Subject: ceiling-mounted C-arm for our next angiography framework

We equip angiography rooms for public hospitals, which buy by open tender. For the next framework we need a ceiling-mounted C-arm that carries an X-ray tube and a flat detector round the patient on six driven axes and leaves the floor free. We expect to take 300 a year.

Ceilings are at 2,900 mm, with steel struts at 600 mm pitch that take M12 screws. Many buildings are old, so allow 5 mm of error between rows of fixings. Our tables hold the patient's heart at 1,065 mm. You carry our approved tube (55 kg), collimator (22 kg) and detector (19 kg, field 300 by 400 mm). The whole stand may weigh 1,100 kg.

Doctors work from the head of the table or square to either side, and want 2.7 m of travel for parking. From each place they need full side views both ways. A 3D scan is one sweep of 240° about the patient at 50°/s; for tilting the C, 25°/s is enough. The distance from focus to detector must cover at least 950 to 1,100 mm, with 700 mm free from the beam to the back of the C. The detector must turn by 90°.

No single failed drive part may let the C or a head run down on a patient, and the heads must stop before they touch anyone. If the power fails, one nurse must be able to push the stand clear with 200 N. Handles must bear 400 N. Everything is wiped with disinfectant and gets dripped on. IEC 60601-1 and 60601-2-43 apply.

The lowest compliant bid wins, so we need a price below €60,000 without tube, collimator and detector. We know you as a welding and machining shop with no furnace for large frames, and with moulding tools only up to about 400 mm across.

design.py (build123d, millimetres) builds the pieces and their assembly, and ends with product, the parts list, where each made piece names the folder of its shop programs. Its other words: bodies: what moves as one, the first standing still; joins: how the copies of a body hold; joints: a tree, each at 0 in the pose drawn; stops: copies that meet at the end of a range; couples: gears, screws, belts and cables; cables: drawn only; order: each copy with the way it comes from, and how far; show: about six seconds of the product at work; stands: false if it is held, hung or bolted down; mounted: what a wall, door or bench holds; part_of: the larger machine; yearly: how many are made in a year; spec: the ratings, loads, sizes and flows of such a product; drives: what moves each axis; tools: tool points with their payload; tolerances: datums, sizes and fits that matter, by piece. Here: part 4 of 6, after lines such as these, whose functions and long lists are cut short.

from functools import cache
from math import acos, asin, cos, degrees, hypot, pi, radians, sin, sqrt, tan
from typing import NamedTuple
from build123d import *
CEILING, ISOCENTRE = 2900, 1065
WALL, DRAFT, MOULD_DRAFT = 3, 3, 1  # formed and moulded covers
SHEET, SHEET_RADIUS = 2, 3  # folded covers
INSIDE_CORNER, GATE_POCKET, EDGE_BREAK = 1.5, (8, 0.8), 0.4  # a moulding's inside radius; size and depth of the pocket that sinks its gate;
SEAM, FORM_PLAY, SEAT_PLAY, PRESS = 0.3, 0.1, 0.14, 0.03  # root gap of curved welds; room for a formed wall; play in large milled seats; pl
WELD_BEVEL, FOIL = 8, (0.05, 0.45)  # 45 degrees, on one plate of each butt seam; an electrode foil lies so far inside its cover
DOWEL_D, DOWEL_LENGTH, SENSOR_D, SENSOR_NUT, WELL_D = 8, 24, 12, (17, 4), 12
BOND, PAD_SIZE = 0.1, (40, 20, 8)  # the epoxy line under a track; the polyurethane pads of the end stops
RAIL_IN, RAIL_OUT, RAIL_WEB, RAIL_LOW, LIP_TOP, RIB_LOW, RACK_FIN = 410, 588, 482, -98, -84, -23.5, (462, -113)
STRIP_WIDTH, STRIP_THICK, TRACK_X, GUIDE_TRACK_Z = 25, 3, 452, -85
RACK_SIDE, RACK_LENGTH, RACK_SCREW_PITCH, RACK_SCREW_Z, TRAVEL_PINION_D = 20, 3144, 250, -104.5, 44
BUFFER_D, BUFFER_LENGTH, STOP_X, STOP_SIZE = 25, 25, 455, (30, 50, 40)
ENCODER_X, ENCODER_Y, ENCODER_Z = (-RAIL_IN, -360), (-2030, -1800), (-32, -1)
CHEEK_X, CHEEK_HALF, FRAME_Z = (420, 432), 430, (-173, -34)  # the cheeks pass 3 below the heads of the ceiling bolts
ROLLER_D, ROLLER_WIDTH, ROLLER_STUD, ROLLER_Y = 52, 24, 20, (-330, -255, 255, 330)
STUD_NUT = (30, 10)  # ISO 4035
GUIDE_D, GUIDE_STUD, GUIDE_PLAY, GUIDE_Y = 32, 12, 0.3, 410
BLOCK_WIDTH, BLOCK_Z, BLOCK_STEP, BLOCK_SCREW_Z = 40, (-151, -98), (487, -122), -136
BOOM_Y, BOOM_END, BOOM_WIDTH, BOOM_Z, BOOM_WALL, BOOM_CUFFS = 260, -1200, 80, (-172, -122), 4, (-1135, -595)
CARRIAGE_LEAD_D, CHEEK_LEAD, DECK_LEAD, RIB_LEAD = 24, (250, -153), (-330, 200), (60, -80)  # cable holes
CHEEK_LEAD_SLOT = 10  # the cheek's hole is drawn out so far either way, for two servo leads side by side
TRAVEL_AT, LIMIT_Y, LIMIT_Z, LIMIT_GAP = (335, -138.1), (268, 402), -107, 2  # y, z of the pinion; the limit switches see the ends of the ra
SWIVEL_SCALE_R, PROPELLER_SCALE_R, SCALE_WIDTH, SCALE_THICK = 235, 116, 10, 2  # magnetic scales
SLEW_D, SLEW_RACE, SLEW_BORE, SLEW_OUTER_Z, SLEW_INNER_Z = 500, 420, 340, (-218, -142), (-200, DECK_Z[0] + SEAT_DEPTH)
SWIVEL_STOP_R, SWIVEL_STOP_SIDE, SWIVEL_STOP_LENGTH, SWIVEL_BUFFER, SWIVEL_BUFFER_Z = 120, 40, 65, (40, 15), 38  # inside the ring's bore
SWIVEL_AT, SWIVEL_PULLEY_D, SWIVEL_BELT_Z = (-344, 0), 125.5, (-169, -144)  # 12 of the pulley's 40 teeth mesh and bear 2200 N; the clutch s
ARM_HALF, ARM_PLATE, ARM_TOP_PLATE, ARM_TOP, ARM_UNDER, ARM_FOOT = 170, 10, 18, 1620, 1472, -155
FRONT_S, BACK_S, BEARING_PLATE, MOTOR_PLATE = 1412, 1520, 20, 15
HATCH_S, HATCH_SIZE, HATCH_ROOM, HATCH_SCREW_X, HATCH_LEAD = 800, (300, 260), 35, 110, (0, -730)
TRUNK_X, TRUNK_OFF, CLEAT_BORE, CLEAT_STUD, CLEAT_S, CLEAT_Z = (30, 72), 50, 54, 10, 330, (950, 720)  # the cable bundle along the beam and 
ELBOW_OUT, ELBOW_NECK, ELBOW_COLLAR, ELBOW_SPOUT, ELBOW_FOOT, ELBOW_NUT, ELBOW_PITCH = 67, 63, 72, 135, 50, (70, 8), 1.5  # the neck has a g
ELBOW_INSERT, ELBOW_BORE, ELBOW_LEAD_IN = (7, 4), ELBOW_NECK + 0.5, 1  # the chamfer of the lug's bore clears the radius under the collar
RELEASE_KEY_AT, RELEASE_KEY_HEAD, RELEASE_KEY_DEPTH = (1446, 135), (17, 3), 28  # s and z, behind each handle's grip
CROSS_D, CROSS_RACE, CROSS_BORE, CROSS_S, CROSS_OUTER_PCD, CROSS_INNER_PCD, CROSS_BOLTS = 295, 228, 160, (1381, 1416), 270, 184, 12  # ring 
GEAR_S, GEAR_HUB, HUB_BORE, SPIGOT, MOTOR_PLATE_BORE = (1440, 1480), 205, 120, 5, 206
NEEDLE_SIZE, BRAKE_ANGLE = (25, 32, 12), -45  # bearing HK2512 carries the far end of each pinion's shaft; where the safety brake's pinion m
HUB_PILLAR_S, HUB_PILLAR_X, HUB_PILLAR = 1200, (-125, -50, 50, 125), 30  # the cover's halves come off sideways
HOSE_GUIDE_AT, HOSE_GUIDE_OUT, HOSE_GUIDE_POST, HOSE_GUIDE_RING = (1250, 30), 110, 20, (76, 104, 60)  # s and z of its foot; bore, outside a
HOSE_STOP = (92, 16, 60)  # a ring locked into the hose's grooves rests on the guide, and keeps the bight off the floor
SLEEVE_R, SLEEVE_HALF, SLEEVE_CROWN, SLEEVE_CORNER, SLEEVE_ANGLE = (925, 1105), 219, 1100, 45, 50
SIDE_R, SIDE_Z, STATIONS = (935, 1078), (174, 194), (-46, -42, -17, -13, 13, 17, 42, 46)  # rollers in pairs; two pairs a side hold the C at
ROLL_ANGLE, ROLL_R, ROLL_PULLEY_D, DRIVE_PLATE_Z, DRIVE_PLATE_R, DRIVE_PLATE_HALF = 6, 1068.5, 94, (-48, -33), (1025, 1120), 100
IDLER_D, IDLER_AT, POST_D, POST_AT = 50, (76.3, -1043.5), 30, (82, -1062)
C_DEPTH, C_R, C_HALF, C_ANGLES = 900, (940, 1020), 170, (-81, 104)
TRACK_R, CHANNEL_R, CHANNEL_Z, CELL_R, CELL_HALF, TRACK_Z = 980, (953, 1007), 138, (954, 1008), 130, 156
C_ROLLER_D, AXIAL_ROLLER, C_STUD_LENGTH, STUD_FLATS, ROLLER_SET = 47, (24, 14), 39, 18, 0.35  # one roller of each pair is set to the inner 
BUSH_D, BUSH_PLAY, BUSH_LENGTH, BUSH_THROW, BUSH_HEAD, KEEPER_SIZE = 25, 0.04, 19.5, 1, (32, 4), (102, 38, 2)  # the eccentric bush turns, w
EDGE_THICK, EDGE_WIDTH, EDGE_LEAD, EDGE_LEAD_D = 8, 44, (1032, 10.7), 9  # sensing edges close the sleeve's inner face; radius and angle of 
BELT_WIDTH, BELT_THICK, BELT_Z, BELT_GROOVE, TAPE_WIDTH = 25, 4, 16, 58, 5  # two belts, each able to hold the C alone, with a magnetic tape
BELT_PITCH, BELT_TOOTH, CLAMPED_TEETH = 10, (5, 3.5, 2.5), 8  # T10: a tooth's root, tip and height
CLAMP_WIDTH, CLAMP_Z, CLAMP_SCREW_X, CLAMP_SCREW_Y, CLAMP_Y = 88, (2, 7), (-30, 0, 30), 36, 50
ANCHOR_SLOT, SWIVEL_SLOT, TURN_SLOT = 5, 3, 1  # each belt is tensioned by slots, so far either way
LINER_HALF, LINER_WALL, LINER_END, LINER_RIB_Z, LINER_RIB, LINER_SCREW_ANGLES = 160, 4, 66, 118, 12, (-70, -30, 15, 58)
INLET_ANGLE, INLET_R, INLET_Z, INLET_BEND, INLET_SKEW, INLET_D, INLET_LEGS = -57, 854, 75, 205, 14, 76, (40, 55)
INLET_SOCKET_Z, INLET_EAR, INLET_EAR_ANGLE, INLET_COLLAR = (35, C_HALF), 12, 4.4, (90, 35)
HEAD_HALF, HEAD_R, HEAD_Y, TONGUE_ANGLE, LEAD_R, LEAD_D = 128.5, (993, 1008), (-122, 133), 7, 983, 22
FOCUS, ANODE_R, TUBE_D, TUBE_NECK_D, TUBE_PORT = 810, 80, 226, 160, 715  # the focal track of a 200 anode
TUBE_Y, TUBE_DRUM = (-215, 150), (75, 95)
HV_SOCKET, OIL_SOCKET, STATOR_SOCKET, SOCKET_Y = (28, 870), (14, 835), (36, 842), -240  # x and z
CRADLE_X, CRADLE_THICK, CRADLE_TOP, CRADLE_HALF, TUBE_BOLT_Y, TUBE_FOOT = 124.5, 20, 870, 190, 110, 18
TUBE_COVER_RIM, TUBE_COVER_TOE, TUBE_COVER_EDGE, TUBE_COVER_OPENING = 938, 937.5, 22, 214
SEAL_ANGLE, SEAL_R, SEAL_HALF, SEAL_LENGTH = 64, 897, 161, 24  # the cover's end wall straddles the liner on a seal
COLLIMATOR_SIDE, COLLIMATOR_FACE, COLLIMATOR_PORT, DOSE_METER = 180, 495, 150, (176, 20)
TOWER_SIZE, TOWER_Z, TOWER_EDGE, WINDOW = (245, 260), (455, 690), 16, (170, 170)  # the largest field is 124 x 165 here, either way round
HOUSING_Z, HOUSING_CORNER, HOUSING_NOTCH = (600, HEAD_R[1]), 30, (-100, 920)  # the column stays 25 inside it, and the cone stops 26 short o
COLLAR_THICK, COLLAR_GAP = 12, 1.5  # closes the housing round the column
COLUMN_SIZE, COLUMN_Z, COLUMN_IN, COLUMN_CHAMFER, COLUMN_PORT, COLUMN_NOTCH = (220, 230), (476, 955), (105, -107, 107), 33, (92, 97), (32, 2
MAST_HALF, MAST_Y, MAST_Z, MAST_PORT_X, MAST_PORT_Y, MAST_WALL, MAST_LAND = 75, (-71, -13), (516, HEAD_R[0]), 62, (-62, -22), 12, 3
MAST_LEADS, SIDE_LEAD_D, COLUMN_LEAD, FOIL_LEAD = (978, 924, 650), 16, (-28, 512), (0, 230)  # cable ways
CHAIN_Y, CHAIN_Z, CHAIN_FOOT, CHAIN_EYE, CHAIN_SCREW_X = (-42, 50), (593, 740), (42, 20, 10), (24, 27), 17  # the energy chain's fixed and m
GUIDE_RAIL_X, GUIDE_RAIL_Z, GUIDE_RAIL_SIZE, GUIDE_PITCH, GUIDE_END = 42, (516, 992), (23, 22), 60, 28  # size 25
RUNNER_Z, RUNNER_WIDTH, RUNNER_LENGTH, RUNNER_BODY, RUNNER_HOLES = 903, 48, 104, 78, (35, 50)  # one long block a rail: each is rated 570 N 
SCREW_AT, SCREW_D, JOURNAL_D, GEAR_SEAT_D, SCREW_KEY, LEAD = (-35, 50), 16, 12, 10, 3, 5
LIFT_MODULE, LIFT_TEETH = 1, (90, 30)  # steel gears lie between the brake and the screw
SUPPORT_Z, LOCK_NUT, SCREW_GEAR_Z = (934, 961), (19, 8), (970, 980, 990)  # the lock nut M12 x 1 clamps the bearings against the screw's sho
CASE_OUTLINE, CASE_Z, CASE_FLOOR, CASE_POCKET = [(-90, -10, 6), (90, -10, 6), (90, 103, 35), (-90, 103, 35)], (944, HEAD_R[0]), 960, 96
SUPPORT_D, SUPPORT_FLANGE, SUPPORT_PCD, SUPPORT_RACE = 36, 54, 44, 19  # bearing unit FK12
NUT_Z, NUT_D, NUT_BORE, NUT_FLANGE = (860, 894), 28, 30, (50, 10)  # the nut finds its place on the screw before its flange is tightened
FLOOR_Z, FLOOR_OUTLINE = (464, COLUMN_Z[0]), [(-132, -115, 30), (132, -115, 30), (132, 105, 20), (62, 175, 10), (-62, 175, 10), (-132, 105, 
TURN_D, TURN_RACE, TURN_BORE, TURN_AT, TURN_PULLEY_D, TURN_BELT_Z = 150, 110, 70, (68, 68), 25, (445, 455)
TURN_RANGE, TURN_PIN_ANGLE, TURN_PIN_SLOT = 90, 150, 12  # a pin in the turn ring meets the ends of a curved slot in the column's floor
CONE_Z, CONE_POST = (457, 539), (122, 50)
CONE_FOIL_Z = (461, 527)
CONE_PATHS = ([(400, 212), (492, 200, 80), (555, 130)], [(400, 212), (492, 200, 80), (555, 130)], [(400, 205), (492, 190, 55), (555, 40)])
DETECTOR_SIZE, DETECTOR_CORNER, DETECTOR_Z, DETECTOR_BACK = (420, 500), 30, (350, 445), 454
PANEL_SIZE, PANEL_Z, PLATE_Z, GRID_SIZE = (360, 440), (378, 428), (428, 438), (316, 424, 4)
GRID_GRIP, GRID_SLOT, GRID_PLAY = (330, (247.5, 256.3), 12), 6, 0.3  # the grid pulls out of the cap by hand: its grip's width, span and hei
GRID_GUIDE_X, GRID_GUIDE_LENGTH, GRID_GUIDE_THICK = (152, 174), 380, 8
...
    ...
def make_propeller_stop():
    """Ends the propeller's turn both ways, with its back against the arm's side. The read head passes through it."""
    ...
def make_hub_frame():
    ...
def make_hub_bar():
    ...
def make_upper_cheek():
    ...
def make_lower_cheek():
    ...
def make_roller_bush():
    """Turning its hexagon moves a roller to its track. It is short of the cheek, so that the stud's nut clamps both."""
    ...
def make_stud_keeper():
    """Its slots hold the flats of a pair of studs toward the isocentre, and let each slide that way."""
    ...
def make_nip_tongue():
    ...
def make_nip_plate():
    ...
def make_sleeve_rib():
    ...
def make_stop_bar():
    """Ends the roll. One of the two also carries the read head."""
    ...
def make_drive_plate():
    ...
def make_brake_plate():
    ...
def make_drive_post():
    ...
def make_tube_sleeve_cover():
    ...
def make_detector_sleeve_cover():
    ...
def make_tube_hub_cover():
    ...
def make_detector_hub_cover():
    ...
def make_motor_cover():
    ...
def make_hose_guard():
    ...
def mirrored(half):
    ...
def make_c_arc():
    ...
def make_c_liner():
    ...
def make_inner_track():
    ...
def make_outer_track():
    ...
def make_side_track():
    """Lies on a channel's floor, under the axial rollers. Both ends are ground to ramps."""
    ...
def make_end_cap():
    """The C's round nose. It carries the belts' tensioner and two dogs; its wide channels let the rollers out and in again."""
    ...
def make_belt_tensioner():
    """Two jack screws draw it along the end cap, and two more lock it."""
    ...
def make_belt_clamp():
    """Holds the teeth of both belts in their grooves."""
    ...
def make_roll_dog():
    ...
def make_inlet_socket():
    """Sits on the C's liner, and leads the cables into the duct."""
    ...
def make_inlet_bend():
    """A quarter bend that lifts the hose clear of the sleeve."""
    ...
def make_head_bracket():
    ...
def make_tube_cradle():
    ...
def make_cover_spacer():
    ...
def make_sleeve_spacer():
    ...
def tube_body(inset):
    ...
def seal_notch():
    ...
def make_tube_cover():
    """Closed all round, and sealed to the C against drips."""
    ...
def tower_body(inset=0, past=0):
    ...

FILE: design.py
def housing_path():
    y, r = HEAD_Y[1], HOUSING_CORNER - 1
    return [(0.25, -y), (HEAD_HALF, -y, r), (HEAD_HALF, y, r), (-HEAD_HALF, y, r), (-HEAD_HALF, -y, r), (-0.25, -y)]


def lift_housing():
    with BuildPart() as housing:
        prism(band(housing_path(), -SHEET), HOUSING_Z)
        prism(box((-200, HOUSING_NOTCH[0]), (HOUSING_NOTCH[1], 1100)), both(200), YZ, CUT)
        clear(HOUSING_SCREWS, BEAM)
        clear(COLLAR_SCREWS, BEAM)
    return housing.part


def make_lift_housing():
    """The outer edges of both rims are broken."""
    skin = rounded(shifted(housing_path(), -SHEET), close=False)
    with BuildPart() as housing:
        add(lift_housing())
        low, *_, high = housing.edges().group_by(Axis.Z)
        chamfer([edge for edge in low + high if skin.distance_to((*tuple(edge @ 0.5)[:2], 0)) < 0.01], EDGE_BREAK)
    return housing.part


def make_housing_collar():
    opening = box(*(both(size / 2 + COLLAR_GAP) for size in COLUMN_SIZE), HOUSING_CORNER + COLLAR_GAP)
    with BuildPart() as collar:
        prism(outline(box(both(HEAD_HALF), both(HEAD_Y[1] - SEAM), HOUSING_CORNER), opening), (HOUSING_Z[0], HOUSING_Z[0] + COLLAR_THICK))
        tapped(COLLAR_SCREWS, BEAM)
    return collar.part


def make_column_floor():
    with BuildPart() as floor:
        prism(FLOOR_OUTLINE, FLOOR_Z)
        disc(TURN_BORE, FLOOR_Z, mode=CUT)
        with BuildSketch(XY.offset(FLOOR_Z[0])):
            SlotArc(Edge.make_circle(TURN_PIN_R, start_angle=TURN_PIN_ANGLE, end_angle=TURN_PIN_ANGLE + TURN_RANGE), TURN_PIN_SLOT)
        extrude(amount=FLOOR_Z[1] - FLOOR_Z[0], mode=CUT)
        for opening in turn_slots():
            prism(opening, FLOOR_Z, mode=CUT)
        clear(FLOOR_SCREWS, BEAM, sunk=8)
        clear(CONE_POST_SCREWS, BEAM)
        tapped(TURN_INNER_SCREWS, BEAM, 13)
        tapped(BOARD_SCREWS[2], BEAM, 13)
    return floor.part


def cone_body(inset=0, past=0):
    with BuildPart() as body:
        add(flared(CONE_PATHS, (CONE_Z[0] - past, CONE_Z[1] - inset), inset, rows=40))
        fillet(body.faces().sort_by(Axis.Z)[-1].edges(), 8 - inset)
    return body.part


def cone_opening():
    return box(both(COLUMN_SIZE[0] / 2 + 1), both(COLUMN_SIZE[1] / 2 + 1), HOUSING_CORNER + 1)


def make_detector_cone():
    with BuildPart() as cone:
        add(cone_body())
        add(cone_body(WALL, 20), mode=CUT)
        prism(cone_opening(), COLUMN_Z, mode=CUT)
        clear(CONE_SCREWS, BEAM)
    return cone.part


def make_detector_plate():
    with BuildPart() as plate:
        with BuildSketch(XY.offset(PLATE_Z[0])):
            RectangleRounded(*PLATE_SIZE, DETECTOR_CORNER)
            Circle(TURN_BORE / 2, mode=CUT)
        extrude(amount=PLATE_Z[1] - PLATE_Z[0])
        disc(14, PLATE_Z, [FOIL_LEAD], mode=CUT)
        clear(TURN_OUTER_SCREWS, BEAM, sunk=7)
        tapped(PANEL_SCREWS, BEAM)
        tapped(DETECTOR_CAP_SCREWS, BEAM)
        bores([BEAM.inverse() * LATCH], LATCH_STUD, 1, -14)
    return plate.part


def detector_cap_body(inset=0, past=0):
    return tray(DETECTOR_SIZE, DETECTOR_CORNER, 12, DETECTOR_Z[::-1], inset, past)


def grid_slot(margin=0):
    return Pos(0, GRID_Z) * slot(GRID_SLOT + 2 * margin, GRID_SIZE[0] / 2)


def make_detector_cap():
    with BuildPart() as cap:
        add(detector_cap_body())
        add(detector_cap_body(WALL, 1), mode=CUT)
        prism(grid_slot(), (0, DETECTOR_SIZE[1]), OUT, CUT)
        bores([BEAM.inverse() * LATCH], LATCH_PIN + 1, LATCH_Z[0], -1)
        clear(DETECTOR_CAP_SCREWS, BEAM)
    return cap.part


def grid_guide_section():
    (inner, outer), edge, top = GRID_GUIDE_X, GRID_SIZE[0] / 2 + GRID_PLAY, PANEL_Z[0]
    ledge, foot = top - GRID_SIZE[2] - GRID_PLAY, top - GRID_GUIDE_THICK
    return [(inner, foot), (outer, foot), (outer, top), (edge, top), (edge, ledge), (inner, ledge)]


def make_grid_guide():
    with BuildPart() as guide:
        prism(grid_guide_section(), both(GRID_GUIDE_LENGTH / 2), OUT)
        clear(GRID_SCREWS, BEAM)
    return guide.part


def detector_back_body(inset=0, past=0):
    return tray([size - 10 for size in DETECTOR_SIZE], DETECTOR_CORNER, 8, (PLATE_Z[1] + FORM_PLAY, DETECTOR_BACK), inset, past)


def make_detector_back():
    with BuildPart() as back:
        add(detector_back_body())
        add(detector_back_body(WALL, 1), mode=CUT)
        disc(2 * TURN_D, (PLATE_Z[1], DETECTOR_BACK), mode=CUT)
    return back.part


def make_node_board():
    with BuildPart() as board:
        with BuildSketch():
            Rectangle(*BOARD_SIZE[:2])
            with Locations(*BOARD_HOLES):
                Circle(1.6, mode=CUT)
        extrude(amount=BOARD_SIZE[2])
    return board.part


# ---------------------------------------------------------------- bought parts
def hexagon(across, span, mode=Mode.ADD):
    prism(circle(across / cos(pi / 6), 6), span, mode=mode)


@cache
def make_screw(kind, d, length):
    r, top = d / 2, {CAP: d, BUTTON: 0.55 * d, SUNK: 0}[kind]
    if kind == CAP:
        head = [(r, 0), (CAP_HEAD[d] / 2, 0), (CAP_HEAD[d] / 2, top)]
    elif kind == BUTTON:
        head = [(r, 0), (BUTTON_HEAD[d] / 2, 0), (BUTTON_HEAD[d] / 2, 0.2 * top), (0.7 * d, 0.75 * top), (0.4 * d, top)]
    else:
        head = [(r, -0.62 * d), (1.12 * d, 0)]
    with BuildPart() as screw:
        lathe([(0, -length), (r - 0.4, -length), (r, 0.4 - length), *head, (0, top)])
        hexagon(SOCKET[d] if kind == CAP else 0.6 * d, (top - (0.55 if kind == CAP else 0.35) * d, top), CUT)
    return screw.part


def make_set_screw(d):
    with BuildPart() as screw:
        disc(d, (-SET_SCREW_LENGTH[d], 0))
        hexagon(d / 2, (-d / 2, 0), CUT)
    return screw.part


def make_dowel():
    with BuildPart() as dowel:
        disc(DOWEL_D, (0, DOWEL_LENGTH))
        chamfer(dowel.edges().filter_by(GeomType.CIRCLE), 1)
    return dowel.part


def make_nut(d, flats, height):
    with BuildPart() as nut:
        hexagon(flats, (0, height))
        disc(d, (0, height), mode=CUT)
    return nut.part


@cache
def make_limiter(d, length):
    with BuildPart() as limiter:
        lathe(box((d / 2 + 0.1, LIMITER[d] / 2), (-length, 0)))
    return limiter.part

def make_elbow_insert():
    d, length = ELBOW_INSERT
    with BuildPart() as insert:
        lathe(box((ELBOW_SCREWS.d / 2, (d + PRESS) / 2), (-length, 0)))
    return insert.part


def make_cable_bush(d, length=16):
    with BuildPart() as bush:
        disc(d + PRESS, (-length, 0))
        disc(d + 4, (0, 1.5))
        disc(d - 2.4, both(length), mode=CUT)
    return bush.part


def make_oval_bush(length=16):
    with BuildPart() as bush:
        prism(slot(CARRIAGE_LEAD_D + PRESS, CHEEK_LEAD_SLOT), (-length, 0))
        prism(slot(CARRIAGE_LEAD_D + 4, CHEEK_LEAD_SLOT), (0, 1.5))
        prism(slot(CARRIAGE_LEAD_D - 2.4, CHEEK_LEAD_SLOT), both(length), mode=CUT)
    return bush.part


def make_cable_cleat():
    with BuildPart() as cleat:
        disc(CLEAT_STUD, (-ARM_PLATE, 0))
        hexagon(17, (0, TRUNK_OFF))
        disc(CLEAT_BORE + 8, both(11), [(0, TRUNK_OFF)], OUT)
        disc(CLEAT_BORE, both(11), [(0, TRUNK_OFF)], OUT, CUT)
    return cleat.part


def make_earth_lug():
    with BuildPart() as lug:
        disc(10, (0, 1))
        prism(box((0, 12), both(2)), (0, 1))
        disc(5.5, (9, 18), [(0, 3)], YZ)
        disc(5.3, (0, 1), mode=CUT)
    return lug.part


def make_inlet_plug():
    with BuildPart() as plug:
        disc(INLET_D + 6, (-3, 0))
        disc(INLET_D + 0.1 + PRESS, (0, 10))
    return plug.part


def make_barrel_sensor():
    """Its face lies on z = 0, and its M12 plug is at the top."""
    with BuildPart() as sensor:
        disc(SENSOR_D, (0, 45))
        disc(10, (45, 55))
    return sensor.part


def make_scale(radius):
    with BuildPart() as ring:
        lathe(box([radius + r for r in both(SCALE_WIDTH / 2)], (0, SCALE_THICK)))
    return ring.part


def make_board_spacer():
    with BuildPart() as spacer:
        disc(6, (-BOARD_LIFT, 0))
        disc(3.2, (-BOARD_LIFT, 0), mode=CUT)
    return spacer.part


def make_pillar(length):
    with BuildPart() as pillar:
        hexagon(8, (0, length))
        disc(4, (-8, 0))
        disc(4, (length - 10, length), mode=CUT)
    return pillar.part


PILLAR_LENGTH = CONE_Z[1] - WALL - FLOOR_Z[1]


def make_cone_pillar():
    with BuildPart() as pillar:
        hexagon(8, (0, PILLAR_LENGTH))
        disc(4, (0, 12), mode=CUT)
        disc(4, (PILLAR_LENGTH - 12, PILLAR_LENGTH), mode=CUT)
    return pillar.part


def stud_roller(d, span, stud, stud_length):
    """A track roller on its stud, whose shoulder lies on z = 0."""
    r, collar = d / 2, 0.35 * d
    lathe([(0, -stud_length), (stud / 2, -stud_length), (stud / 2, 0), (collar, 0), (collar, span[0]), (r, span[0], 1.5), (r, span[1], 1.5), (0, span[1])])


def make_load_roller():
    with BuildPart() as roller:
        stud_roller(ROLLER_D, [TRACK_X - CHEEK_X[1] + z for z in both(ROLLER_WIDTH / 2)], ROLLER_STUD, 33)
    return roller.part


def make_guide_roller():
    with BuildPart() as roller:
        stud_roller(GUIDE_D, (4, 18), GUIDE_STUD, 22)
    return roller.part


def make_combined_roller():
    d, width = AXIAL_ROLLER
    with BuildPart() as roller:
        stud_roller(C_ROLLER_D, [SIDE_Z[0] - TRACK_Z + z for z in both(ROLLER_WIDTH / 2)], ROLLER_STUD, C_STUD_LENGTH)
        for side in SIDES:
            prism(box(both(ROLLER_STUD), (side * STUD_FLATS / 2, side * ROLLER_STUD)), (-C_STUD_LENGTH, 1 - KEEPER_DEPTH), mode=CUT)
        disc(d, both(width / 2), [(0, SIDE_Z[0] - SIDE_TRACK_Z[1] - d / 2 - 0.1)], YZ)
    return roller.part


def make_stop_pad():
    with BuildPart() as pad:
        prism(box(both(PAD_SIZE[0] / 2), both(PAD_SIZE[1] / 2)), (0, PAD_SIZE[2]))
    return pad.part


def make_hose_guide():
    """The hose slides in its ring, whose mouths are flared."""
    bore, outside, half = (size / 2 for size in HOSE_GUIDE_RING)
    with BuildPart() as guide:
        disc(CLEAT_STUD, (-ARM_PLATE, 0))
        disc(HOSE_GUIDE_POST, (0, HOSE_GUIDE_OUT - outside + 2))
        lathe([(bore, -half, 10), (outside, -half, 3), (outside, half, 3), (bore, half, 10)], Plane((0, 0, HOSE_GUIDE_OUT), z_dir=X))
    return guide.part


def make_hose_stop():
    with BuildPart() as ring:
        bearing_ring(HOSE_STOP[0], HOSE_STOP[2], (0, HOSE_STOP[1]))
    return ring.part


def make_release_key():
    with BuildPart() as key:
        disc(RELEASE_KEY_HEAD[0], (0, RELEASE_KEY_HEAD[1]))
        chamfer(key.edges().sort_by(Axis.Z)[-1], 1)
        disc(SENSOR_D, (-RELEASE_KEY_DEPTH, 0))
    return key.part


def make_needle_bearing():
    bore, outside, width = NEEDLE_SIZE
    with BuildPart() as cup:
        bearing_ring(outside + PRESS, bore + 0.04, (0, width))
    return cup.part


def make_hose_collar():
    with BuildPart() as collar:
        lathe([(INLET_D / 2 + 0.05, 0), (INLET_COLLAR[0] / 2, 0, 4), (INLET_COLLAR[0] / 2, -INLET_COLLAR[1], 4), (INLET_D / 2 + 0.05, -INLET_COLLAR[1])])
    return collar.part


def make_cover_seal():
    """A saddle over the liner, a strip under each side of the tube cover, and a bar across the end cap."""
    foot, edge = C_R[0] - 0.05, C_HALF - 2
    with BuildPart() as seal:
        prism(seal_notch(), (0, SEAL_LENGTH), SEAL_FACE)
        for side in SIDES:
            prism(sector((TUBE_COVER_RIM, C_R[0] + 5), (SEAL_ANGLE + 1, C_ANGLES[1])), sorted((side * (LINER_HALF + 0.5), side * edge)))
        disc(2 * foot, both(C_HALF), mode=KEEP)
        arc(outline(mirrored([(C_DEPTH, LINER_HALF, 12), (C_R[1], LINER_HALF)])), (SEAL_ANGLE - 1, LINER_END), CUT)
        prism(box((TUBE_COVER_TOE, foot), both(edge)), (0, SEAL_LENGTH + 4), END_FACE)
    return seal.part


def make_buffer(d, length, stud):
    with BuildPart() as buffer:
        disc(d, (0, length))
        fillet(buffer.edges().sort_by(Axis.Z)[-1], 4)
        disc(stud, (-10, 0))
    return buffer.part


def make_lift_bumper():
    with BuildPart() as bumper:
        disc(10, (-3, 0))
    return bumper.part


def make_boom_plug():
    with BuildPart() as plug:
        ys = [BOOM_Y + y for y in both(BOOM_WIDTH / 2)]
        prism(box(ys, BOOM_Z, 2 * BOOM_WALL), (BOOM_END - 4, BOOM_END), YZ)
        prism(box((ys[0] + BOOM_WALL, ys[1] - BOOM_WALL), (BOOM_Z[0] + BOOM_WALL, BOOM_Z[1] - BOOM_WALL), BOOM_WALL), (BOOM_END, BOOM_END + 12), YZ)
    return plug.part


def make_track_encoder():
    with BuildPart() as encoder:
        prism(box(ENCODER_X, ENCODER_Y, 8), ENCODER_Z)
        clear(ENCODER_SCREWS, RAILS)
    return encoder.part


def make_travel_rack():
    """Drawn down to the pinion's pitch circle, without teeth"""
    with BuildPart() as rack:
        prism(box([TRACK_X + x for x in both(RACK_SIDE / 2)], [TRAVEL_AT[0] + y for y in both(RACK_LENGTH / 2)]), (TRAVEL_AT[1] + TRAVEL_PINION_D / 2 + 0.1, RAIL_LOW))
        tapped(RACK_SCREWS, RAILS)
    return rack.part


def make_gearbox(drive, screws, place):
    with BuildPart() as case:
        disc(drive.box, (-drive.box_length, 0))
        chamfer(case.edges().sort_by(Axis.Z)[0], 2)
        disc(drive.pilot - 0.04, (0, 5))
        if drive.neck:
            disc(drive.motor, (0, drive.neck), [(0, -drive.box_length / 2)], YZ)
        if drive.clutch:
            seat = motor_place(drive)
            disc(min(drive.box, drive.box_length - 4), (0, drive.clutch), plane=Plane(seat))
            disc(SENSOR_D, (0, drive.motor / 2 + 14), [(0, drive.clutch / 2)], Plane(seat * YZ.location))
        if drive.flange:
            prism(box(both(drive.flange / 2), both(drive.flange / 2), 10), (-screws.grip, 0))
            clear(screws, place)
        else:
            tapped(screws, place)
        disc(drive.shaft + 0.06, (-25, 5), mode=CUT)
    return case.part


def make_safety_brake(drive, screws, place):
    """A spring brake on the fast side of its own planetary gearbox, with its socket on +x."""
    with BuildPart() as brake:
        add(make_gearbox(drive, screws, place))
        disc(drive.motor, (-drive.box_length - drive.motor_length, -drive.box_length))
        disc(SENSOR_D, (0, drive.motor / 2 + 14), [(0, -drive.box_length - 0.71 * drive.motor_length)], YZ)
    return brake.part


def servo(drive):
    """Flange, stator, brake and encoder down -z, with the power and feedback sockets on +x."""
    half, length = drive.motor / 2, drive.motor_length
    prism(box(both(half), both(half), half / 8), (-0.08 * length, 0))
    prism(box(both(half), both(half), half / 2.5), (-0.58 * length, 0))
    disc(1.8 * half, (-0.6 * length, 0))
    prism(box(both(half), both(half), half / 2), (-0.82 * length, -0.6 * length))
    disc(1.7 * half, (-length, 0))
    disc(half / 2, (0, half + 14), grid([0], (-0.71 * length, -0.91 * length)), YZ)


def make_motor(drive):
    with BuildPart() as motor:
        servo(drive)
    return motor.part


def motor_place(drive):
    return facing((drive.neck, 0, -drive.box_length / 2), -X, -Y) if drive.neck else Pos(0, 0, -drive.box_length - drive.clutch)


def make_lift_motor():
    with BuildPart() as motor:
        servo(LIFT_DRIVE)
        disc(LIFT_DRIVE.pilot - 0.04, (0, 3))
        tapped(LIFT_SCREWS, LIFT_PLACE)
        disc(LIFT_DRIVE.shaft + 0.06, (-25, 3), mode=CUT)
    return motor.part


def make_output_shaft(drive):
    """With its parallel key to DIN 6885."""
    with BuildPart() as shaft:
        disc(drive.shaft, (-24.9, drive.shaft_length))
        chamfer(shaft.edges().sort_by(Axis.Z)[-1], 0.5)
        prism(box((0, drive.shaft / 2 + 0.3 * drive.key), both(drive.key / 2 - 0.01)), (max(drive.key_from, drive.shaft_length - 2 * drive.shaft), drive.shaft_length - 2))
        if drive.journal:
            disc(NEEDLE_SIZE[0], (0, drive.shaft_length + drive.journal))
            chamfer(shaft.edges().sort_by(Axis.Z)[-1], 1)
    return shaft.part


def keyway_reach(drive):
    return drive.shaft / 2 + 0.3 * drive.key + 0.3


def keyed_bore(drive, play=0):
    disc(drive.shaft + play, (0, 2 * drive.shaft_length), mode=CUT)
    prism(box((0, keyway_reach(drive)), both(drive.key / 2)), (0, 2 * drive.shaft_length), mode=CUT)


def make_wheel(drive, wheel):
    """Drawn without its teeth"""
    low, high = wheel.face
    with BuildPart() as part:
        disc(wheel.d, wheel.face)
        if wheel.flange:
            disc(wheel.d + 2 * wheel.flange, (low, low + 1))
            disc(wheel.d + 2 * wheel.flange, (high - 1, high))
        if wheel.hub:
            disc(wheel.hub, (low - wheel.hub_length, low))
        if wheel.flange and wheel.d > drive.pcd:
            disc(9, wheel.face, circle(drive.pcd, 4, 45), mode=CUT)  # a key reaches the drive's screws through these
        keyed_bore(drive, 0.02)
        disc(wheel.screw, (-wheel.d, 0), [(0, wheel.screw_z)], YZ, CUT)
    return part.part


def make_roll_pulley():
    with BuildPart() as pulley:
        add(make_wheel(ROLL_DRIVE, ROLL_WHEEL))
        disc(ROLL_WHEEL.screw, (-ROLL_WHEEL.d, 0), [(0, ROLL_BRAKE_SCREW_Z)], YZ, CUT)
    return pulley.part


def make_belt(wheels, span, thickness):
    """A closed belt round two wheels: (centre, diameter) each. It is drawn without teeth"""
    (a, da), (b, db) = ((Vector(*centre), d) for centre, d in wheels)
    way = (b - a).normalized()
    spread = degrees(acos((da - db) / 2 / (b - a).length))
    left, right = way.rotate(Axis.Z, spread), way.rotate(Axis.Z, -spread)
    with BuildPart() as belt:
        for out, mode in ((thickness, Mode.ADD), (0.05, CUT)):
            ra, rb = da / 2 + out, db / 2 + out
            prism(Face(Wire([Edge.make_three_point_arc(a + left * ra, a - way * ra, a + right * ra), Edge.make_line(a + right * ra, b + right * rb),
                             Edge.make_three_point_arc(b + right * rb, b + way * rb, b + left * rb), Edge.make_line(b + left * rb, a + left * ra)])), span, mode=mode)
    return belt.part


def bearing_ring(outside, bore, span):
    lathe(box((bore / 2, outside / 2), span, 1))


def make_slewing_inner_ring():
    with BuildPart() as ring:
        bearing_ring(SLEW_RACE - 0.2, SLEW_BORE, SLEW_INNER_Z)
        clear(DECK_BOLTS, TOP)
        dowel_holes(TOP)
    return ring.part


def make_slewing_outer_ring():
    with BuildPart() as ring:
        bearing_ring(SLEW_D, SLEW_RACE, [z + CEILING - ISOCENTRE for z in SLEW_OUTER_Z])
        tapped(ARM_BOLTS, ARM)
        dowel_holes(ARM)
    return ring.part


def make_propeller_outer_ring():
    with BuildPart() as ring:
        bearing_ring(CROSS_D - 0.02, CROSS_RACE, CROSS_S)
        clear(CROSS_BOLTS_OUTER, ARM * OUT.location, sunk=12)
    return ring.part


def make_propeller_inner_ring():
    with BuildPart() as ring:
        bearing_ring(CROSS_RACE - 0.2, CROSS_BORE, CROSS_S)
        clear(GEAR_BOLTS, ARM * OUT.location)
    return ring.part


def make_turn_inner_ring():
    with BuildPart() as ring:
        bearing_ring(TURN_RACE - 0.2, TURN_BORE, (PLATE_Z[1] + 4, FLOOR_Z[0]))
        clear(TURN_INNER_SCREWS, BEAM, sunk=7)
    return ring.part


def make_turn_outer_ring():
    with BuildPart() as ring:
        bearing_ring(TURN_D, TURN_RACE, (PLATE_Z[1], FLOOR_Z[0] - 4))
        tapped(TURN_OUTER_SCREWS, BEAM)
        dowel_holes(BEAM)
    return ring.part


def make_roll_belt():
    """Its run along the C's back and over the head. Only the teeth under the clamps are drawn"""
    (root, tip, height), low, width = BELT_TOOTH, 0.05, both(BELT_WIDTH / 2)
    teeth = [(x + u, v) for x in TOOTH_X for u, v in ((-root / 2, low), (-tip / 2, low - height), (tip / 2, low - height), (root / 2, low))]
    with BuildPart() as belt:
        prism(sector((GROOVE_R + low, C_R[1]), (-90, C_ANGLES[1])), width)
        split(bisect_by=YZ.offset(-HEAD_R[1] - BELT_THICK))
        for place, start in zip(CLAMP_PLACES, (HEAD_Y[0] - CLAMP_Y, -CLAMP_HALF - ANCHOR_SLOT)):
            prism([(start, low), *teeth, (CLAMP_HALF, low), (CLAMP_HALF, CLAMP_Z[0]), (-CLAMP_HALF - 1, CLAMP_Z[0]), (-CLAMP_HALF - 3, BELT_THICK), (start, BELT_THICK)],
                  width, Plane(ARM.inverse() * place * OUT.location))
    return belt.part


def make_roll_scale():
    with BuildPart() as tape:
        prism(sector((C_R[1] - SCALE_THICK, C_R[1]), C_ANGLES), both(TAPE_WIDTH / 2))
    return tape.part


def make_roll_belt_loop():
    """The stretch of a belt that stays with the sleeve: off the C, under one idler, round the pulley, under the other and back onto the C."""
    r, floor = ROLL_PULLEY_D / 2 + 0.05, GROOVE_R + 0.1
    turn, idler = IDLER_AT[0] - r, hypot(*IDLER_AT)
    leave = asin(IDLER_AT[0] / idler) + acos((floor + turn) / idler)
    (x0, y0, _), y = polar(floor, degrees(leave)), (r * sin(leave) - floor) / cos(leave)
    with BuildPart() as loop:
        prism(band([(-x0, y0), (-r, y, turn), (-r, -ROLL_R - r, r), (r, -ROLL_R - r, r), (r, y, turn), (x0, y0)], -BELT_THICK), both(BELT_WIDTH / 2))
        disc(2 * C_R[1] + 0.06, both(BELT_WIDTH), mode=CUT)
    return loop.part


def make_idler():
    with BuildPart() as idler:
        disc(IDLER_D, both(BELT_GROOVE / 2 + 1))
        disc(26, both(-DRIVE_PLATE_Z[1]))
        disc(IDLER_SCREWS.d + 0.1, both(BELT_GROOVE), mode=CUT)
    return idler.part


def make_x_ray_tube():
    r, neck, (back, front), (drum, cone) = TUBE_D / 2, TUBE_NECK_D / 2, TUBE_Y, TUBE_DRUM
    axis = Plane((0, 0, TUBE_AXIS), x_dir=X, z_dir=Y)
    with BuildPart() as tube:
        lathe([(0, back), (neck, back, 10), (neck, -cone), (r, -drum), (r, drum), (neck, cone), (neck, front, 10), (0, front)], axis)
        disc(100, (TUBE_PORT, TUBE_AXIS))
        prism(box(both(115), both(65), 10), (TUBE_PORT, TUBE_PORT + 16))
        for y in both(TUBE_BOLT_Y):
            prism(box(both(CRADLE_X + 13), (y - 13, y + 13), 5), (CRADLE_TOP - TUBE_FOOT, CRADLE_TOP))
        disc(36, (-back, -SOCKET_Y), grid(both(HV_SOCKET[0]), HV_SOCKET[1:]), OUT)
        disc(16, (-back, -SOCKET_Y), [*grid(both(OIL_SOCKET[0]), OIL_SOCKET[1:]), STATOR_SOCKET], OUT)
        clear(TUBE_BOLTS, TUBE)
        tapped(COLLIMATOR_SCREWS, TUBE)
    return tube.part


def make_collimator():
    half = COLLIMATOR_SIDE / 2
    with BuildPart() as collimator:
        prism(box(both(half), both(half), 12), (COLLIMATOR_FACE, TUBE_PORT))
        prism(box(both(115), both(65), 10), (TUBE_PORT - 10, TUBE_PORT))
        prism(box(both(COLLIMATOR_PORT / 2), both(COLLIMATOR_PORT / 2), 15), (COLLIMATOR_FACE, COLLIMATOR_FACE + 30), mode=CUT)
        clear(COLLIMATOR_SCREWS, TUBE)
        tapped(DOSE_METER_SCREWS, TUBE)
    return collimator.part


def make_dose_meter():
    with BuildPart() as meter:
        with BuildSketch(XY.offset(COLLIMATOR_FACE)):
            RectangleRounded(DOSE_METER[0], DOSE_METER[0], 6)
        extrude(amount=-DOSE_METER[1])
        clear(DOSE_METER_SCREWS, TUBE)
    return meter.part


def lining(body):
    """An electrode foil on the inside of a cover."""
    add(body(WALL + FOIL[0]))
    add(body(WALL + FOIL[1]), mode=CUT)


def make_tube_foil():
    """Lines the tower's four sides and its round edge, clear of the beam."""
    with BuildPart() as foil:
        lining(tower_body)
        prism(box(*(both(size) for size in TOWER_SIZE)), (TOWER_Z[0] + WALL + 2, TOWER_Z[1] - 4), mode=KEEP)
    return foil.part


def make_tube_cover_foil():
    """Lines the tube cover's top, ends and flanks, down to its screws."""
    with BuildPart() as foil:
        lining(tube_body)
        disc(2 * (SEAL_R - 7), both(2 * C_HALF), plane=YZ, mode=KEEP)
        prism(box(*[both(TUBE_COVER_OPENING / 2 + 3)] * 2, 20), (TOWER_Z[0], TUBE_PORT), mode=CUT)
    return foil.part


def make_detector_foil():
    """A cross that folds onto the cap's face and its four sides."""
    x, y = (size / 2 - DETECTOR_CORNER - 4 for size in DETECTOR_SIZE)
    with BuildPart() as foil:
        lining(detector_cap_body)
        prism(mirrored([(2 * x, y), (x, y), (x, 2 * y), (-x, 2 * y), (-x, y), (-2 * x, y)]), (DETECTOR_Z[0], PLATE_Z[0] - 2), mode=KEEP)
        prism(grid_slot(2), (0, DETECTOR_SIZE[1]), OUT, CUT)
    return foil.part


def make_cone_foil():
    """Lines the cone's flanks, below its screws."""
    (low, high), inset = CONE_FOIL_Z, WALL + FORM_PLAY
    with BuildPart() as foil:
        add(flared(CONE_PATHS, (low, high), inset, rows=40))
        add(flared(CONE_PATHS, (low - 1, high + 1), inset + FOIL[1] - FOIL[0], rows=40), mode=CUT)
    return foil.part


def make_sensing_edge():
    with BuildPart() as edge:
        prism(sector((SIDE_R[0] - EDGE_THICK, SIDE_R[0] - BOND), both(SLEEVE_ANGLE)), (SIDE_Z[0], SIDE_Z[0] + EDGE_WIDTH))
    return edge.part


def make_flat_detector():
    with BuildPart() as panel:
        with BuildSketch(XY.offset(PANEL_Z[0])):
            RectangleRounded(*PANEL_SIZE, 10)
        extrude(amount=PANEL_Z[1] - PANEL_Z[0])
        disc(30, PLATE_Z)  # power and fibre socket
        clear(PANEL_SCREWS, BEAM, sunk=11)
        tapped(GRID_SCREWS, BEAM)
        tapped(GRID_STOPS, BEAM)
    return panel.part


def make_scatter_grid():
    (width, length, thick), (grip, span, height) = GRID_SIZE, GRID_GRIP
    with BuildPart() as scatter:
        prism(box(both(width / 2), [GRID_Z + z for z in both(thick / 2)]), (-length / 2, span[0]), OUT)
        prism(box(both(grip / 2), [GRID_Z + z for z in both(height / 2)], 4), span, OUT)
    return scatter.part


def make_latch_stud():
    low, high = LATCH_Z
    with BuildPart() as stud:
        disc(LATCH_STUD, (-10, 0))
        disc(LATCH_PIN, (0, high + 3))
        disc(LATCH_D, (PLATE_INSET + 1, low - 0.05))
        disc(LATCH_D, (high + 0.05, high + 3))
    return stud.part


def make_grid_latch():
    with BuildPart() as latch:
        prism(Pos(LATCH_REACH / 2, 0) * slot(LATCH_D, LATCH_REACH / 2), LATCH_Z)
        disc(LATCH_PIN + 0.1, LATCH_Z, mode=CUT)
    return latch.part


def guide_section(play=0):
    """The waisted section of a profile rail, standing on v = 0."""
    side, height = GUIDE_RAIL_SIZE[0] / 2 + play, GUIDE_RAIL_SIZE[1] + play
    half = [(side, 0), (side, -7 - play), (side - 3, -10 - play), (side - 3, play - 13), (side, play - 16), (side, -height)]
    return half + [(-u, v) for u, v in half[::-1]]


def make_guide_rail():
    with BuildPart() as rail:
        prism(guide_section(), GUIDE_RAIL_Z)
        clear(GUIDE_SCREWS, BEAM * Pos(GUIDE_RAIL_X, MAST_Y[0]), sunk=10)
    return rail.part


def make_guide_runner():
    """A steel body between two smaller return caps."""
    half, back = RUNNER_WIDTH / 2 - 0.02, COLUMN_IN[1] - MAST_Y[0]
    with BuildPart() as runner:
        prism(box(both(half), (back, -5.5), 1), both(RUNNER_BODY / 2))
        prism(box(both(half - 1), (back + 1.5, -5.5), 1), both(RUNNER_LENGTH / 2))
        prism(guide_section(0.04), both(RUNNER_LENGTH), mode=CUT)
        tapped(RUNNER_SCREWS, RUNNER_PLACES[0])
    return runner.part


def make_chain_end(hole):
    (width, length, thick), (eye, height) = CHAIN_FOOT, CHAIN_EYE
    with BuildPart() as end:
        prism(box(both(width / 2), both(length / 2), 3), (0, thick))
        prism(box(both(eye / 2), both(length / 2)), (0, height))
        disc(SIDE_LEAD_D, both(length), [(0, CHAIN_OFF)], OUT, CUT)
        disc(hole, (0, thick), grid(both(CHAIN_SCREW_X), [0]), mode=CUT)
    return end.part


def make_ball_screw():
    """Its end has a shoulder, the bearings' journal, a thread M12 x 1 for the lock nut, and the gear's keyed seat."""
    low, _, top = SCREW_GEAR_Z
    with BuildPart() as screw:
        disc(SCREW_D, (MAST_Z[0], SUPPORT_Z[0]))
        disc(JOURNAL_D, (SUPPORT_Z[0], low))
        disc(GEAR_SEAT_D, (low, top))
        prism(box((0, GEAR_SEAT_D / 2 + 0.8), both(SCREW_KEY / 2)), (low + 2, top - 2))
    return screw.part

def make_ball_nut():
    with BuildPart() as nut:
        disc(NUT_D, NUT_Z)
        disc(NUT_FLANGE[0], (NUT_Z[0] - NUT_FLANGE[1], NUT_Z[0]))
        disc(SCREW_D + 0.1, MAST_Z, mode=CUT)
        bores(NUT_SCREWS.seats(SUPPORT), CLEARANCE[6], 1, -NUT_FLANGE[1])
    return nut.part


def make_screw_bearing():
    with BuildPart() as unit:
        disc(SUPPORT_FLANGE, (SUPPORT_Z[0], CASE_Z[0]))
        disc(SUPPORT_D - 0.04, (CASE_Z[0], CASE_FLOOR))
        disc(SUPPORT_RACE + 0.06, SUPPORT_Z, mode=CUT)
        disc(SUPPORT_RACE + 6.06, (CASE_Z[0] - 4.02, CASE_FLOOR - 3.98), mode=CUT)
        clear(SUPPORT_SCREWS, SUPPORT)
    return unit.part


def make_screw_bearing_ring():
    """The inner rings and balls of the paired bearings, with their two collars."""
    with BuildPart() as ring:
        disc(SUPPORT_RACE, SUPPORT_Z)
        disc(SUPPORT_RACE + 6, (CASE_Z[0] - 4, CASE_FLOOR - 4))
        disc(JOURNAL_D + 0.01, SUPPORT_Z, mode=CUT)
    return ring.part


def make_screw_gear():
    with BuildPart() as gear:
        prism(spur(LIFT_TEETH[0], LIFT_MODULE), SCREW_GEAR_Z[:2])
        disc(24, SCREW_GEAR_Z[1:])
        disc(GEAR_SEAT_D + 0.02, CASE_Z, mode=CUT)
        disc(4, (-12, 0), [(0, sum(SCREW_GEAR_Z[1:]) / 2)], YZ, CUT)
        prism(box((0, GEAR_SEAT_D / 2 + 1.4), both(SCREW_KEY / 2 + 0.01)), CASE_Z, mode=CUT)
    return gear.part


def make_lift_pinion():
    wheel = LIFT_WHEEL
    with BuildPart() as pinion:
        prism(Rot(0, 0, 180 / LIFT_TEETH[1]) * spur(LIFT_TEETH[1], LIFT_MODULE), wheel.face)
        disc(wheel.hub, (wheel.face[0] - wheel.hub_length, wheel.face[0]))
        keyed_bore(LIFT_DRIVE, 0.02)
        disc(wheel.screw, (-wheel.d, 0), [(0, wheel.screw_z)], YZ, CUT)
    return pinion.part


def fitted(piece):
    """Every screw of one size, in its place."""
    return [place * make_screw(s.kind, s.d, s.length) for s in Screws.every if s.piece == piece for place in s.places]


def limiters(piece):
    return [place * make_limiter(s.d, s.plastic) for s in Screws.every if s.limiter == piece for place in s.places]


def copies(piece, places):
    return [place * piece for place in places]


STUD_ENDS = [*(place * Pos(0, 0, CHEEK_X[0] - CHEEK_X[1] - STUD_NUT[1]) for place in LOAD_ROLLER_PLACES),
             *(place * Pos(0, 0, -KEEPER_DEPTH - KEEPER_SIZE[2] - STUD_NUT[1]) for place in C_ROLLER_PLACES)]

if __name__ == "__main__":
    assembly = Compound(children=[
        *copies(make_ceiling_rail(), BOTH_RAILS),  # Ceiling rail
        *copies(make_slot_washer(), SLOT_WASHER_PLACES),  # Slot washer
        *copies(make_wide_washer(), WIDE_WASHER_PLACES),  # Wide washer
        *copies(make_rail_strip(), STRIP_PLACES),  # Rail strip
        *copies(make_rail_cap(), CAP_PLACES),  # Rail cap
        *copies(make_rail_tie(), TIE_PLACES),  # Rail tie
        *copies(make_rail_stop(), STOP_PLACES),  # Rail stop
        *copies(make_buffer(BUFFER_D, BUFFER_LENGTH, 6), [place * facing((0, -STOP_SIZE[1] / 2, 0), -Y) for place in STOP_PLACES]),  # Buffer
        RAILS * make_travel_rack(),  # Travel rack-1
        RAILS * make_track_encoder(),  # Track encoder-1
        OUTLET * make_outlet_plate(),  # Outlet plate-1
        *copies(make_hose_cuff(), CUFF_PLACES),  # Hose cuff
        TOP * make_carriage_deck(),  # Carriage deck-1
        *copies(make_carriage_cheek(), BOTH_SIDES),  # Carriage cheek
        *copies(make_carriage_rib(), BOTH_SIDES),  # Carriage rib
        *copies(make_rib_bridge(), BOTH_SIDES),  # Rib bridge
        *copies(make_swivel_stop(), SWIVEL_STOP_PLACES),  # Swivel stop
        *copies(make_buffer(*SWIVEL_BUFFER, 8), SWIVEL_BUFFER_PLACES),  # Swivel buffer
        TOP * make_cable_boom(),  # Cable boom-1
        TOP * make_boom_plug(),  # Boom plug-1
        *copies(make_guide_block(), BLOCK_PLACES),  # Guide block
        *copies(make_guide_shim(), BLOCK_PLACES),  # Guide shim
        *copies(make_guide_roller(), [place * Pos(GUIDE_X, 0, BLOCK_Z[1]) for place in BLOCK_PLACES]),  # Guide roller
        *copies(make_load_roller(), LOAD_ROLLER_PLACES),  # Load roller
        *copies(make_nut(ROLLER_STUD, *STUD_NUT), STUD_ENDS),  # Stud nut
        *copies(make_carriage_cover(), BOTH_SIDES),  # Carriage cover
        BOTH_SIDES[0] * make_right_skirt(),  # Right skirt-1
        BOTH_SIDES[1] * make_left_skirt(),  # Left skirt-1
        TRAVEL_PLACE * make_gearbox(TRAVEL_DRIVE, TRAVEL_SCREWS, TRAVEL_PLACE),  # Travel gearbox-1
        TRAVEL_PLACE * motor_place(TRAVEL_DRIVE) * make_motor(TRAVEL_DRIVE),  # Travel motor-1
        TRAVEL_PLACE * make_output_shaft(TRAVEL_DRIVE),  # Travel shaft-1
        TRAVEL_PLACE * make_wheel(TRAVEL_DRIVE, TRAVEL_WHEEL),  # Travel pinion-1
        SWIVEL_PLACE * make_gearbox(SWIVEL_DRIVE, SWIVEL_SCREWS, SWIVEL_PLACE),  # Swivel gearbox-1
        SWIVEL_PLACE * motor_place(SWIVEL_DRIVE) * make_motor(SWIVEL_DRIVE),  # Swivel motor-1
        SWIVEL_PLACE * make_output_shaft(SWIVEL_DRIVE),  # Swivel shaft-1
        SWIVEL_PLACE * make_wheel(SWIVEL_DRIVE, SWIVEL_WHEEL),  # Swivel pulley-1
        TOP * make_belt([((0, 0), SLEW_D), (SWIVEL_AT, SWIVEL_PULLEY_D)], SWIVEL_BELT_Z, BELT_THICK),  # Swivel belt-1
        TOP * make_slewing_inner_ring(),  # Slewing inner ring-1
        ARM * make_slewing_outer_ring(),  # Slewing outer ring-1
        *copies(make_dowel(), [place * Pos(0, 0, -DOWEL_LENGTH / 2) for place in DOWEL_PLACES]),  # Dowel
        *copies(make_node_board(), BOARD_PLACES),  # Node board
        *copies(make_board_spacer(), [place * Pos(*spot) for place in BOARD_PLACES for spot in BOARD_HOLES]),  # Board spacer
        ARM * make_right_arm_side(),  # Right arm side-1
        ARM * make_left_arm_side(),  # Left arm side-1
        ARM * make_arm_front(),  # Arm front-1
        ARM * make_arm_back(),  # Arm back-1
        ARM * make_arm_top(),  # Arm top-1
        ARM * make_arm_bottom(),  # Arm bottom-1
        ARM * make_bearing_plate(),  # Bearing plate-1
        ARM * make_motor_plate(),  # Motor plate-1
        *copies(make_cover_lug(), [ARM * seat for seat in LUG_SEATS]),  # Cover lug
        *copies(make_elbow_lug(), ELBOW_LUG_PLACES),  # Elbow lug
        *copies(make_hose_elbow(), ELBOW_PLACES),  # Hose elbow
        *copies(make_nut(ELBOW_NECK, *ELBOW_NUT), [place * Pos(0, 0, -ARM_PLATE - ELBOW_NUT[1]) for place in ELBOW_PLACES]),  # Gland nut
        *copies(make_elbow_insert(), ELBOW_SCREWS.places),  # Elbow insert
        *copies(make_barrel_sensor(), ENCODER_HEADS),  # Encoder head
        *copies(make_barrel_sensor(), SWITCH_PLACES),  # Proximity switch
        *copies(make_nut(SENSOR_D, *SENSOR_NUT), SENSOR_NUT_PLACES),  # Sensor nut
        ARM * Pos(0, 0, SLEW_OUTER_Z[1] + CEILING - ISOCENTRE) * make_scale(SWIVEL_SCALE_R),  # Swivel scale-1
        ARM * OUT.offset(GEAR_S[1]).location * make_scale(PROPELLER_SCALE_R),  # Propeller scale-1
        *copies(make_handle(), HANDLE_PLACES),  # Handle
        *copies(make_release_key(), RELEASE_KEY_PLACES),  # Release key
        ARM * make_back_cover(),  # Back cover-1
        ARM * make_top_cap(),  # Top cap-1
        ARM * make_foot_cap(),  # Foot cap-1
        ARM * Pos(0, 0, -FORM_PLAY) * make_swivel_cap(),  # Swivel cap-1
        ARM * Pos(0, -HATCH_S, ARM_TOP) * make_hatch(),  # Hatch-1
        *copies(make_pillar(HATCH_ROOM), [ARM * Pos(x, -HATCH_S, ARM_TOP) for x in both(HATCH_SCREW_X)]),  # Hatch pillar
        ARM * make_neck_ring(),  # Neck ring-1
        ARM * OUT.location * make_propeller_outer_ring(),  # Propeller outer ring-1
        ARM * OUT.location * make_propeller_inner_ring(),  # Propeller inner ring-1
        ARM * OUT.location * make_propeller_gear(),  # Propeller gear-1
        PROPELLER_DOG * make_propeller_dog(),  # Propeller dog-1
        ARM * make_propeller_stop(),  # Propeller stop-1
        PROPELLER_PLACE * make_gearbox(PROPELLER_DRIVE, PROPELLER_SCREWS, PROPELLER_PLACE),  # Propeller gearbox-1
        PROPELLER_PLACE * motor_place(PROPELLER_DRIVE) * make_motor(PROPELLER_DRIVE),  # Propeller motor-1
        PROPELLER_PLACE * make_output_shaft(PROPELLER_DRIVE),  # Propeller shaft-1

        *copies(make_propeller_pinion(), PINION_PLACES),  # Propeller pinion
        *copies(make_needle_bearing(), [place * Pos(0, 0, BACK_S - FRONT_S - BEARING_PLATE) for place in PINION_PLACES]),  # Needle bearing
        PROPELLER_BRAKE_PLACE * make_safety_brake(PROPELLER_BRAKE, PROPELLER_BRAKE_SCREWS, PROPELLER_BRAKE_PLACE),  # Propeller brake-1
        PINION_PLACES[1] * make_output_shaft(PROPELLER_BRAKE),  # Propeller brake shaft-1
        *copies(make_set_screw(6), SET_SCREW_PLACES),  # Set screw
        *copies(make_set_screw(4), SMALL_SET_SCREW_PLACES),  # Small set screw
        ARM * make_hub_frame(),  # Hub frame-1
        *copies(make_hub_bar(), [ARM, ARM * Rot(0, 180, 0)]),  # Hub bar
        ARM * make_upper_cheek(),  # Upper cheek-1
        ARM * make_lower_cheek(),  # Lower cheek-1
        *copies(make_sleeve_rib(), RIB_PLACES),  # Sleeve rib
        *copies(make_stop_bar(), STOP_BAR_PLACES),  # Stop bar
        *copies(make_stop_pad(), PAD_PLACES),  # Stop pad
        *copies(make_combined_roller(), C_ROLLER_PLACES),  # Combined roller
        *copies(make_roller_bush(), ROLLER_BUSH_PLACES),  # Roller bush
        *copies(make_stud_keeper(), KEEPER_PLACES),  # Stud keeper
        *copies(make_nip_tongue(), NIP_PLACES),  # Nip tongue
        *copies(make_nip_plate(), NIP_PLACES),  # Nip plate
        *copies(make_sensing_edge(), [ARM, ARM * Rot(0, 180, 0)]),  # Sensing edge
        ROLL * make_drive_plate(),  # Drive plate-1
        *copies(make_drive_post(), [ROLL * Pos(x, POST_AT[1]) for x in both(POST_AT[0])]),  # Drive post
        *copies(make_idler(), [ROLL * Pos(x, IDLER_AT[1]) for x in both(IDLER_AT[0])]),  # Idler
        ROLL_PLACE * make_gearbox(ROLL_DRIVE, ROLL_SCREWS, ROLL_PLACE),  # Roll gearbox-1
        ROLL_PLACE * motor_place(ROLL_DRIVE) * make_motor(ROLL_DRIVE),  # Roll motor-1
        ROLL_PLACE * make_output_shaft(ROLL_DRIVE),  # Roll shaft-1
        ROLL_PLACE * make_roll_pulley(),  # Roll pulley-1
        ROLL * make_brake_plate(),  # Brake plate-1
        ROLL_BRAKE_PLACE * make_safety_brake(ROLL_BRAKE, ROLL_BRAKE_SCREWS, ROLL_BRAKE_PLACE),  # Roll brake-1
        ROLL_BRAKE_SHAFT * make_output_shaft(ROLL_BRAKE),  # Roll brake shaft-1
        *copies(make_roll_belt_loop(), [ROLL * Pos(0, 0, z) for z in both(BELT_Z)]),  # Roll belt loop
        *copies(make_roll_belt(), [ARM * Pos(0, 0, z) for z in both(BELT_Z)]),  # Roll belt
        ARM * make_roll_scale(),  # Roll scale-1
        *copies(make_belt_clamp(), CLAMP_PLACES),  # Belt clamp
        CLAMP_PLACES[1] * make_belt_tensioner(),  # Belt tensioner-1
        *copies(make_roll_dog(), DOG_PLACES),  # Roll dog
        ARM * make_tube_sleeve_cover(),  # Tube sleeve cover-1
        ARM * make_detector_sleeve_cover(),  # Detector sleeve cover-1
        *copies(make_sleeve_spacer(), [place * Pos(0, 0, -WALL) for place in FLANK_SCREWS.places]),  # Sleeve spacer
        *copies(make_pillar(HUB_PILLAR), HUB_PILLAR_PLACES),  # Hub pillar
        ARM * make_tube_hub_cover(),  # Tube hub cover-1
        ARM * make_detector_hub_cover(),  # Detector hub cover-1
        HOSE_GUIDE * make_hose_guide(),  # Hose guide-1
        HOSE_GUIDE * facing((HOSE_GUIDE_RING[2] / 2, 0, HOSE_GUIDE_OUT), X) * make_hose_stop(),  # Hose stop-1
        ARM * make_motor_cover(),  # Motor cover-1
        ARM * make_hose_guard(),  # Hose guard-1
        ARM * make_c_arc(),  # C arc-1
        ARM * make_c_liner(),  # C liner-1
        *copies(make_inner_track(), [ARM * Pos(0, 0, z) for z in both(TRACK_Z)]),  # Inner track
        *copies(make_outer_track(), [ARM * Pos(0, 0, z) for z in both(TRACK_Z)]),  # Outer track
        *copies(make_side_track(), [ARM, ARM * Rot(0, 0, 2 * C_MIDDLE) * Rot(0, 180, 0)]),  # Side track
        C_END * make_end_cap(),  # End cap-1
        INLET * make_inlet_socket(),  # Inlet socket-1
        INLET * INLET_BEND_PLACE * make_inlet_bend(),  # Inlet bend-1
        INLET * INLET_BEND_PLACE * facing((INLET_BEND + INLET_LEGS[1], 0, INLET_BEND), X) * make_hose_collar(),  # Hose collar-1
        INLET * Pos(0, -INLET_R, INLET_SOCKET_Z[0]) * make_inlet_plug(),  # Inlet plug-1
        ARM * make_head_bracket(),  # Head bracket-1
        *copies(make_tube_cradle(), [TUBE * turn * Pos(CRADLE_X, 0, 0) for turn in BOTH]),  # Tube cradle
        TUBE * make_x_ray_tube(),  # X-ray tube-1
        TUBE * make_collimator(),  # Collimator-1
        TUBE * make_dose_meter(),  # Dose meter-1
        *copies(make_cover_spacer(), [TUBE * seat * Pos(0, 0, -WALL) for seat in SPACER_SEATS]),  # Cover spacer
        TUBE * make_tube_cover(),  # Tube cover-1
